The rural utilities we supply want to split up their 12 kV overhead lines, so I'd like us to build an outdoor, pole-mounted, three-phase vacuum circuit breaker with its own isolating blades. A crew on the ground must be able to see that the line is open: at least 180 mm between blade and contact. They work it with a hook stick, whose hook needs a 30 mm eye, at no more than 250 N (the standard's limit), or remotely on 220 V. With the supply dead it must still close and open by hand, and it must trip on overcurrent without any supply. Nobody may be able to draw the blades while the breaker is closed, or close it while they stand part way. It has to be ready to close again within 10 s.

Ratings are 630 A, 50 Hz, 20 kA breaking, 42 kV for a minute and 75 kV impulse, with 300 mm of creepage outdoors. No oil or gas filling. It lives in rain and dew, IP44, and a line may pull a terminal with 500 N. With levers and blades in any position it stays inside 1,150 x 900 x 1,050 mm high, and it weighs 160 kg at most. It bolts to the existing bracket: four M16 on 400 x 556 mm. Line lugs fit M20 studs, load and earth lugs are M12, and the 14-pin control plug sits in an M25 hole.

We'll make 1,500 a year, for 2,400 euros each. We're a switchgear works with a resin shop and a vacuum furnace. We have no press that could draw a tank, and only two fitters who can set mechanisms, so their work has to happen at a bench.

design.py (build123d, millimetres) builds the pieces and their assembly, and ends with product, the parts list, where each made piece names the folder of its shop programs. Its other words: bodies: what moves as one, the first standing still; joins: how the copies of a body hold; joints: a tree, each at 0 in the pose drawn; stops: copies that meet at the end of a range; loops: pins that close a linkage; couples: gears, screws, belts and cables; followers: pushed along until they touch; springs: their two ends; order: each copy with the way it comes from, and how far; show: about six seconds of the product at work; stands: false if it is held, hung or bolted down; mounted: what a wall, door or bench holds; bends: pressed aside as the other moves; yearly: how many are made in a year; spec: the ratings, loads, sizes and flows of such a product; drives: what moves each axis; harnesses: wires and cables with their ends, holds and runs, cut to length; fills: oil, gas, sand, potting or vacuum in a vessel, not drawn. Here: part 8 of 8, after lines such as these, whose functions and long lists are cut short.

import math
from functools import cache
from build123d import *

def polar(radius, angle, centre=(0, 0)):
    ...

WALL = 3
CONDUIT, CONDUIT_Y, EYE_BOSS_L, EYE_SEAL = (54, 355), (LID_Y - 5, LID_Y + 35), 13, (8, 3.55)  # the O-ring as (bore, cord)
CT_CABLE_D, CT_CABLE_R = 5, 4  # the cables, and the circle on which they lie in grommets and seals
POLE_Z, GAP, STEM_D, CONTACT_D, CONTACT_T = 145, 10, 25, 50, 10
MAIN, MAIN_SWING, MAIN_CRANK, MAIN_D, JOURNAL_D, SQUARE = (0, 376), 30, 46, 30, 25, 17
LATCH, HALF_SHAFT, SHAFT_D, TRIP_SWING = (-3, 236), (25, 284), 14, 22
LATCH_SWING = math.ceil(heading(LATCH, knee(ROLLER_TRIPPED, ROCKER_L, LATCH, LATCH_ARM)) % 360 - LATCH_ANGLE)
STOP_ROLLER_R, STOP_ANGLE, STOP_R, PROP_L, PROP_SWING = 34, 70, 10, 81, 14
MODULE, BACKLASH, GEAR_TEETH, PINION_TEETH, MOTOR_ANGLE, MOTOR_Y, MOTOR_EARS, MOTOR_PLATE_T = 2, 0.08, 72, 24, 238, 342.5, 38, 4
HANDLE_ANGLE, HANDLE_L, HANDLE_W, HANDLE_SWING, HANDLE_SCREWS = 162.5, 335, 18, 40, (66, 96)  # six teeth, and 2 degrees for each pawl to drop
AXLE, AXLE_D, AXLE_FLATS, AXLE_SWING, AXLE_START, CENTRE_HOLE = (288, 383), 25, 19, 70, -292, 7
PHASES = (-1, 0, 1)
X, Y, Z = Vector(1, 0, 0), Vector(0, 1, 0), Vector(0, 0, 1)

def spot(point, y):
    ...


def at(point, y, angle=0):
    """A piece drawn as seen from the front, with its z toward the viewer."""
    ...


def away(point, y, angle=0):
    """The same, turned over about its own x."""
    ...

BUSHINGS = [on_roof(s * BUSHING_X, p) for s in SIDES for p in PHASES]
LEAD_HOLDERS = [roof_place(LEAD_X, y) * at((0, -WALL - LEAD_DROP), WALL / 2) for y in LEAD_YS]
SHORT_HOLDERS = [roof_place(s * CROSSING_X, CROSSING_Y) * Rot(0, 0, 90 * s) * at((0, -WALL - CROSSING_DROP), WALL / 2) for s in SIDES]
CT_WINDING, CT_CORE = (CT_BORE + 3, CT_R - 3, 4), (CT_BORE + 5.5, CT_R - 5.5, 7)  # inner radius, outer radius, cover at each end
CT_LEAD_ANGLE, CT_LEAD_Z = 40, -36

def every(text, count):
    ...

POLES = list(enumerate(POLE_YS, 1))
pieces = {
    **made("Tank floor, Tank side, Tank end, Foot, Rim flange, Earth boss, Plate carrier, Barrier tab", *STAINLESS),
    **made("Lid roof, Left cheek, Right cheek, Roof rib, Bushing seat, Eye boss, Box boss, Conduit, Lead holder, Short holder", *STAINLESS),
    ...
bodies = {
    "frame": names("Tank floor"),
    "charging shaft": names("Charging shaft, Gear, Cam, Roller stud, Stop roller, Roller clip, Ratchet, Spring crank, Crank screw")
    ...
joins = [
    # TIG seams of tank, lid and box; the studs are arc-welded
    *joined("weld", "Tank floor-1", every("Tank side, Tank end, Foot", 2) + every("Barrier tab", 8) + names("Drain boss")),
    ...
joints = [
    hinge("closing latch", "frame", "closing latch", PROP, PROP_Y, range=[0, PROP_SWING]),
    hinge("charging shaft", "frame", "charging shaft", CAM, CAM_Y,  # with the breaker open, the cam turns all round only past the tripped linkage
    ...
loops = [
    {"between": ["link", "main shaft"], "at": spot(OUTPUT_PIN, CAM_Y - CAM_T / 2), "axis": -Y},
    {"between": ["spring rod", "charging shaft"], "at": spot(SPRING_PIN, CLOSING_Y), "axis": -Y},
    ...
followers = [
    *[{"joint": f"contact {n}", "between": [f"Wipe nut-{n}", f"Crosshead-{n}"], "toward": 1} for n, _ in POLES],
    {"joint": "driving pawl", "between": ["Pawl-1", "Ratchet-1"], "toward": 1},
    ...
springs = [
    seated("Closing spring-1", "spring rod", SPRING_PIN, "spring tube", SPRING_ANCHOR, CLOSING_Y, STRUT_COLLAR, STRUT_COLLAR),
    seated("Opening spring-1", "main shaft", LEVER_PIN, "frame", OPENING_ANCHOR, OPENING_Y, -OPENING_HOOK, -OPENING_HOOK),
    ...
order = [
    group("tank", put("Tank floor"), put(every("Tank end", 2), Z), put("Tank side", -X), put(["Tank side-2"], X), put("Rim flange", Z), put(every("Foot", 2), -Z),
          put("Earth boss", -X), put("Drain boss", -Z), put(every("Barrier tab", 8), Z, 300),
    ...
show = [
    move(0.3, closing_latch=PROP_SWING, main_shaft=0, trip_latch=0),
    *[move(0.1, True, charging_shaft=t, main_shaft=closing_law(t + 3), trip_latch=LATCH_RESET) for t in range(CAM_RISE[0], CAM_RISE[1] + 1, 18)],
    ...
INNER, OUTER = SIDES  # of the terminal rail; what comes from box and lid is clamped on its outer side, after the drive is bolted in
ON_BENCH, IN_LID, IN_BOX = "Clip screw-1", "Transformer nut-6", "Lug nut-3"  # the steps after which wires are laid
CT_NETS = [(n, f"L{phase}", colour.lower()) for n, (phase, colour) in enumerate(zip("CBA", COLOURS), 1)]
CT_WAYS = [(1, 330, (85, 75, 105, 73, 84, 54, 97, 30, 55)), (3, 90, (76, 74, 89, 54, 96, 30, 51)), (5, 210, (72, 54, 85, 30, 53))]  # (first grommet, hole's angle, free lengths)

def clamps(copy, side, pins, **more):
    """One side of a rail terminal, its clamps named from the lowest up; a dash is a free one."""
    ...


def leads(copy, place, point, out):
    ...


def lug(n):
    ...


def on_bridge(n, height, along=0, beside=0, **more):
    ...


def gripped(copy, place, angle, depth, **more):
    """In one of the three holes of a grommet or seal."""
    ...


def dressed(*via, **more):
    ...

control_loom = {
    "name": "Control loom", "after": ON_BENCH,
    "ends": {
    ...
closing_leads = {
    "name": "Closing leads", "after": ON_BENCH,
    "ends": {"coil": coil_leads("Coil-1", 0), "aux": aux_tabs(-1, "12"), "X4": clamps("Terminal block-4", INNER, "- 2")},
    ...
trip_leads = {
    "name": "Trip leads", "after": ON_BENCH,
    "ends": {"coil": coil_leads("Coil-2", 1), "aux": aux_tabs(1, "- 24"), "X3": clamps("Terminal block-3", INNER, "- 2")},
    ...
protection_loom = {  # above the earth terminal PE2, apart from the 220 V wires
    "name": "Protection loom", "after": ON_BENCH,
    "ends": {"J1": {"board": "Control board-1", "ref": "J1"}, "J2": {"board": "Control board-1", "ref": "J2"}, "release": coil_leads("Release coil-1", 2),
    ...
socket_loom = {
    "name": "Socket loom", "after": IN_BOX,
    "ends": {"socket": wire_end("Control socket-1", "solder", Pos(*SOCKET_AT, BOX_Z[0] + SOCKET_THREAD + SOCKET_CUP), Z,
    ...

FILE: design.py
def transformer_cable(n, net, colour, first, angle, lengths):
    """Cast in with the winding; it is threaded along the roof, over the main shaft and through the conduit, and gets its ferrules in the box."""
    places, lane = LEAD_HOLDERS + SHORT_HOLDERS, PHASES[n - 1]
    holds = {f"grommet {k}": gripped(f"Lead grommet-{k}", place, 180 - angle if k == len(places) else angle, WALL / 2) for k, place in enumerate(places, 1) if k >= first}
    holds["lid seal"] = gripped("Conduit seal-2", at(CONDUIT, CONDUIT_Y[0]), angle - 90, -5)
    holds["box seal"] = gripped("Conduit seal-1", away(CONDUIT, CONDUIT_Y[1]), 90 - angle, -5, after="Conduit seal-1")
    return {
        "name": f"Transformer cable {n}", "after": IN_LID,
        "ends": {"winding": leads(f"Transformer winding-{n}", BUSHINGS[n - 1] * Rot(0, 0, CT_LEAD_ANGLE), (CT_WINDING[1], 0, CT_LEAD_Z - WALL), X),
                 "XT": clamps(f"Shorting terminal-{n}", OUTER, "S2 S1", after=IN_BOX)},
        "holds": {**holds, "wall": on_bridge(4, -1 if lane else CT_CABLE_D / 2, 4.5 * lane, 4 * lane, after=IN_BOX)},
        "runs": [["winding", *[stop for pair in zip(lengths, holds) for stop in pair]],
                 dressed("box seal", spot(polar(CT_CABLE_R, angle - 90, CONDUIT), 336 + 4 * abs(lane)), (115 + 4 * abs(lane), 384 - 3 * lane, 369 + 4 * lane), "wall"),
                 ["wall", lengths[-1], "XT"]],
        "cables": [{"kind": "2x1.5 PTFE cable", "d": CT_CABLE_D, "from": "winding", "to": "XT", "cores": [[net, "1", "S1", colour, 1.05], ["STAR", "2", "S2", "black", 1.05]]}],
    }


harnesses = [
    control_loom, closing_leads, trip_leads, protection_loom, socket_loom, *[transformer_cable(*net, *way) for net, way in zip(CT_NETS, CT_WAYS)],
    {"name": "Box earth", "after": IN_BOX, "ends": {"PE1": clamps("Earth terminal-1", OUTER, "1"), "box": lug(3)},
     "runs": [dressed("PE1", "box")], "wires": [["PE", "PE1.1", "box.1", "4 mm2 green-yellow"]]},
    # The strap lets the door come 200 off the box, so that its nut is reached
    {"name": "Door strap", "after": "Lug nut-1", "ends": {"box": lug(1), "door": lug(2)},
     "runs": [["box", 240, (-202, 425, 280), (-194, 432, 230), (-186, 460, 270), "door"]], "wires": [["PE", "box.1", "door.1", "6 mm2 flex green-yellow"]]},
]

product = {
    "name": "Outdoor 12 kV pole-mounted vacuum circuit breaker with disconnector",
    "yearly": 1500,
    "pieces": pieces,
    "bodies": bodies,
    "joins": joins,
    "joints": joints,
    "loops": loops,
    "followers": followers,
    "springs": springs,
    "bends": [["Handle seal-1", "Charging handle-1"]],
    "harnesses": harnesses,
    # The motor drives the pinion through the clutch's pawl, and stands still while handle or closing spring turn the shaft
    "couples": [{"follows": "motor", "drive": "charging shaft", "ratio": -GEAR_TEETH / PINION_TEETH, "between": ["Pinion-1", "Gear-1"]}],
    "stops": [{"joint": joint, "at": end, "between": pair} for joint, end, *pair in (
        ("closing latch", 0, "Closing lever-1", "Lever stop-1"), ("closing latch", PROP_SWING, "Closing lever-1", "Lever stop-2"),
        ("half shaft", 0, "Trip lever-2", "Setting screw-1"), ("half shaft", TRIP_SWING, "Trip lever-1", "Lever stop-3"),
        ("trip latch", 0, "Trip latch-1", "Latch stop-1"), ("trip latch", LATCH_SWING, "Trip latch-1", "Latch buffer-1"),
        ("main shaft", 0, "Shaft lever-2", "Damper body-1"), ("main shaft", MAIN_SWING, "Output crank-1", "Latch stop-3"),
        ("handle", 0, "Charging handle-1", "Handle gate-1"), ("handle", HANDLE_SWING, "Charging handle-1", "Handle gate-1"),
        ("disconnector", 0, "Toggle crank-1", "Stop screw-1"), ("disconnector", AXLE_SWING, "Toggle crank-1", "Stop screw-2"),
        ("disconnector", 0, "Stop sector-1", "Sector stop-1"), ("disconnector", AXLE_SWING, "Stop sector-1", "Sector stop-2"))],
    "drives": [
        {"joint": "charging shaft", "by": ["Motor case-1", "Motor shaft-1"], "rated": 39, "peak": 48, "speed": 44, "brake": False},  # 14 N m x 3 x 0.95
        *[{"joint": joint, "by": pair, "rated": force, "peak": force, "speed": 400, "brake": False} for joint, force, *pair in (
            ("closing plunger", 75, "Coil-1", "Coil plunger-1"), ("trip plunger", 75, "Coil-2", "Coil plunger-2"), ("release plunger", 55, "Release coil-1", "Release plunger-1"))],
    ],
    "fills": [{"in": f"Envelope-{n}", "of": "vacuum", "litres": 0.3} for n, _ in POLES],
    "order": order,
    "show": show,
    "stands": False,
    "mounted": every("Foot", 2),
    "spec": {
        "volts": 12000, "amps": 630, "hz": 50, "ka": 20, "bil_kv": 75, "watts_lost": 180, "ip": "IP44",
        "grams": 140000,
        "hot": {"Heater-1": 85},  # where the PTC element limits itself; it only keeps the drive box above the dew point
        "work": [{"drive": "main shaft", "by": "spring", "out": "contact 2", "travel": GAP, "newtons": 380}],  # the opening spring against the air on three bellows
        "loads": [{"on": copy, "newtons": 500, "way": X} for copy in ("Middle conductor-1", "Terminal pad-2")],  # the lines' static pull
        "mates": [["Middle conductor-1", "M20"], ["Terminal pad-2", "lug M12"], ["Earth bolt-1", "stud M12"],
                  ["Terminal rail-1", "DIN rail"], ["Box wrap-1", "gland hole M25"], ["Foot-1", "holes 400"]],
    },
}
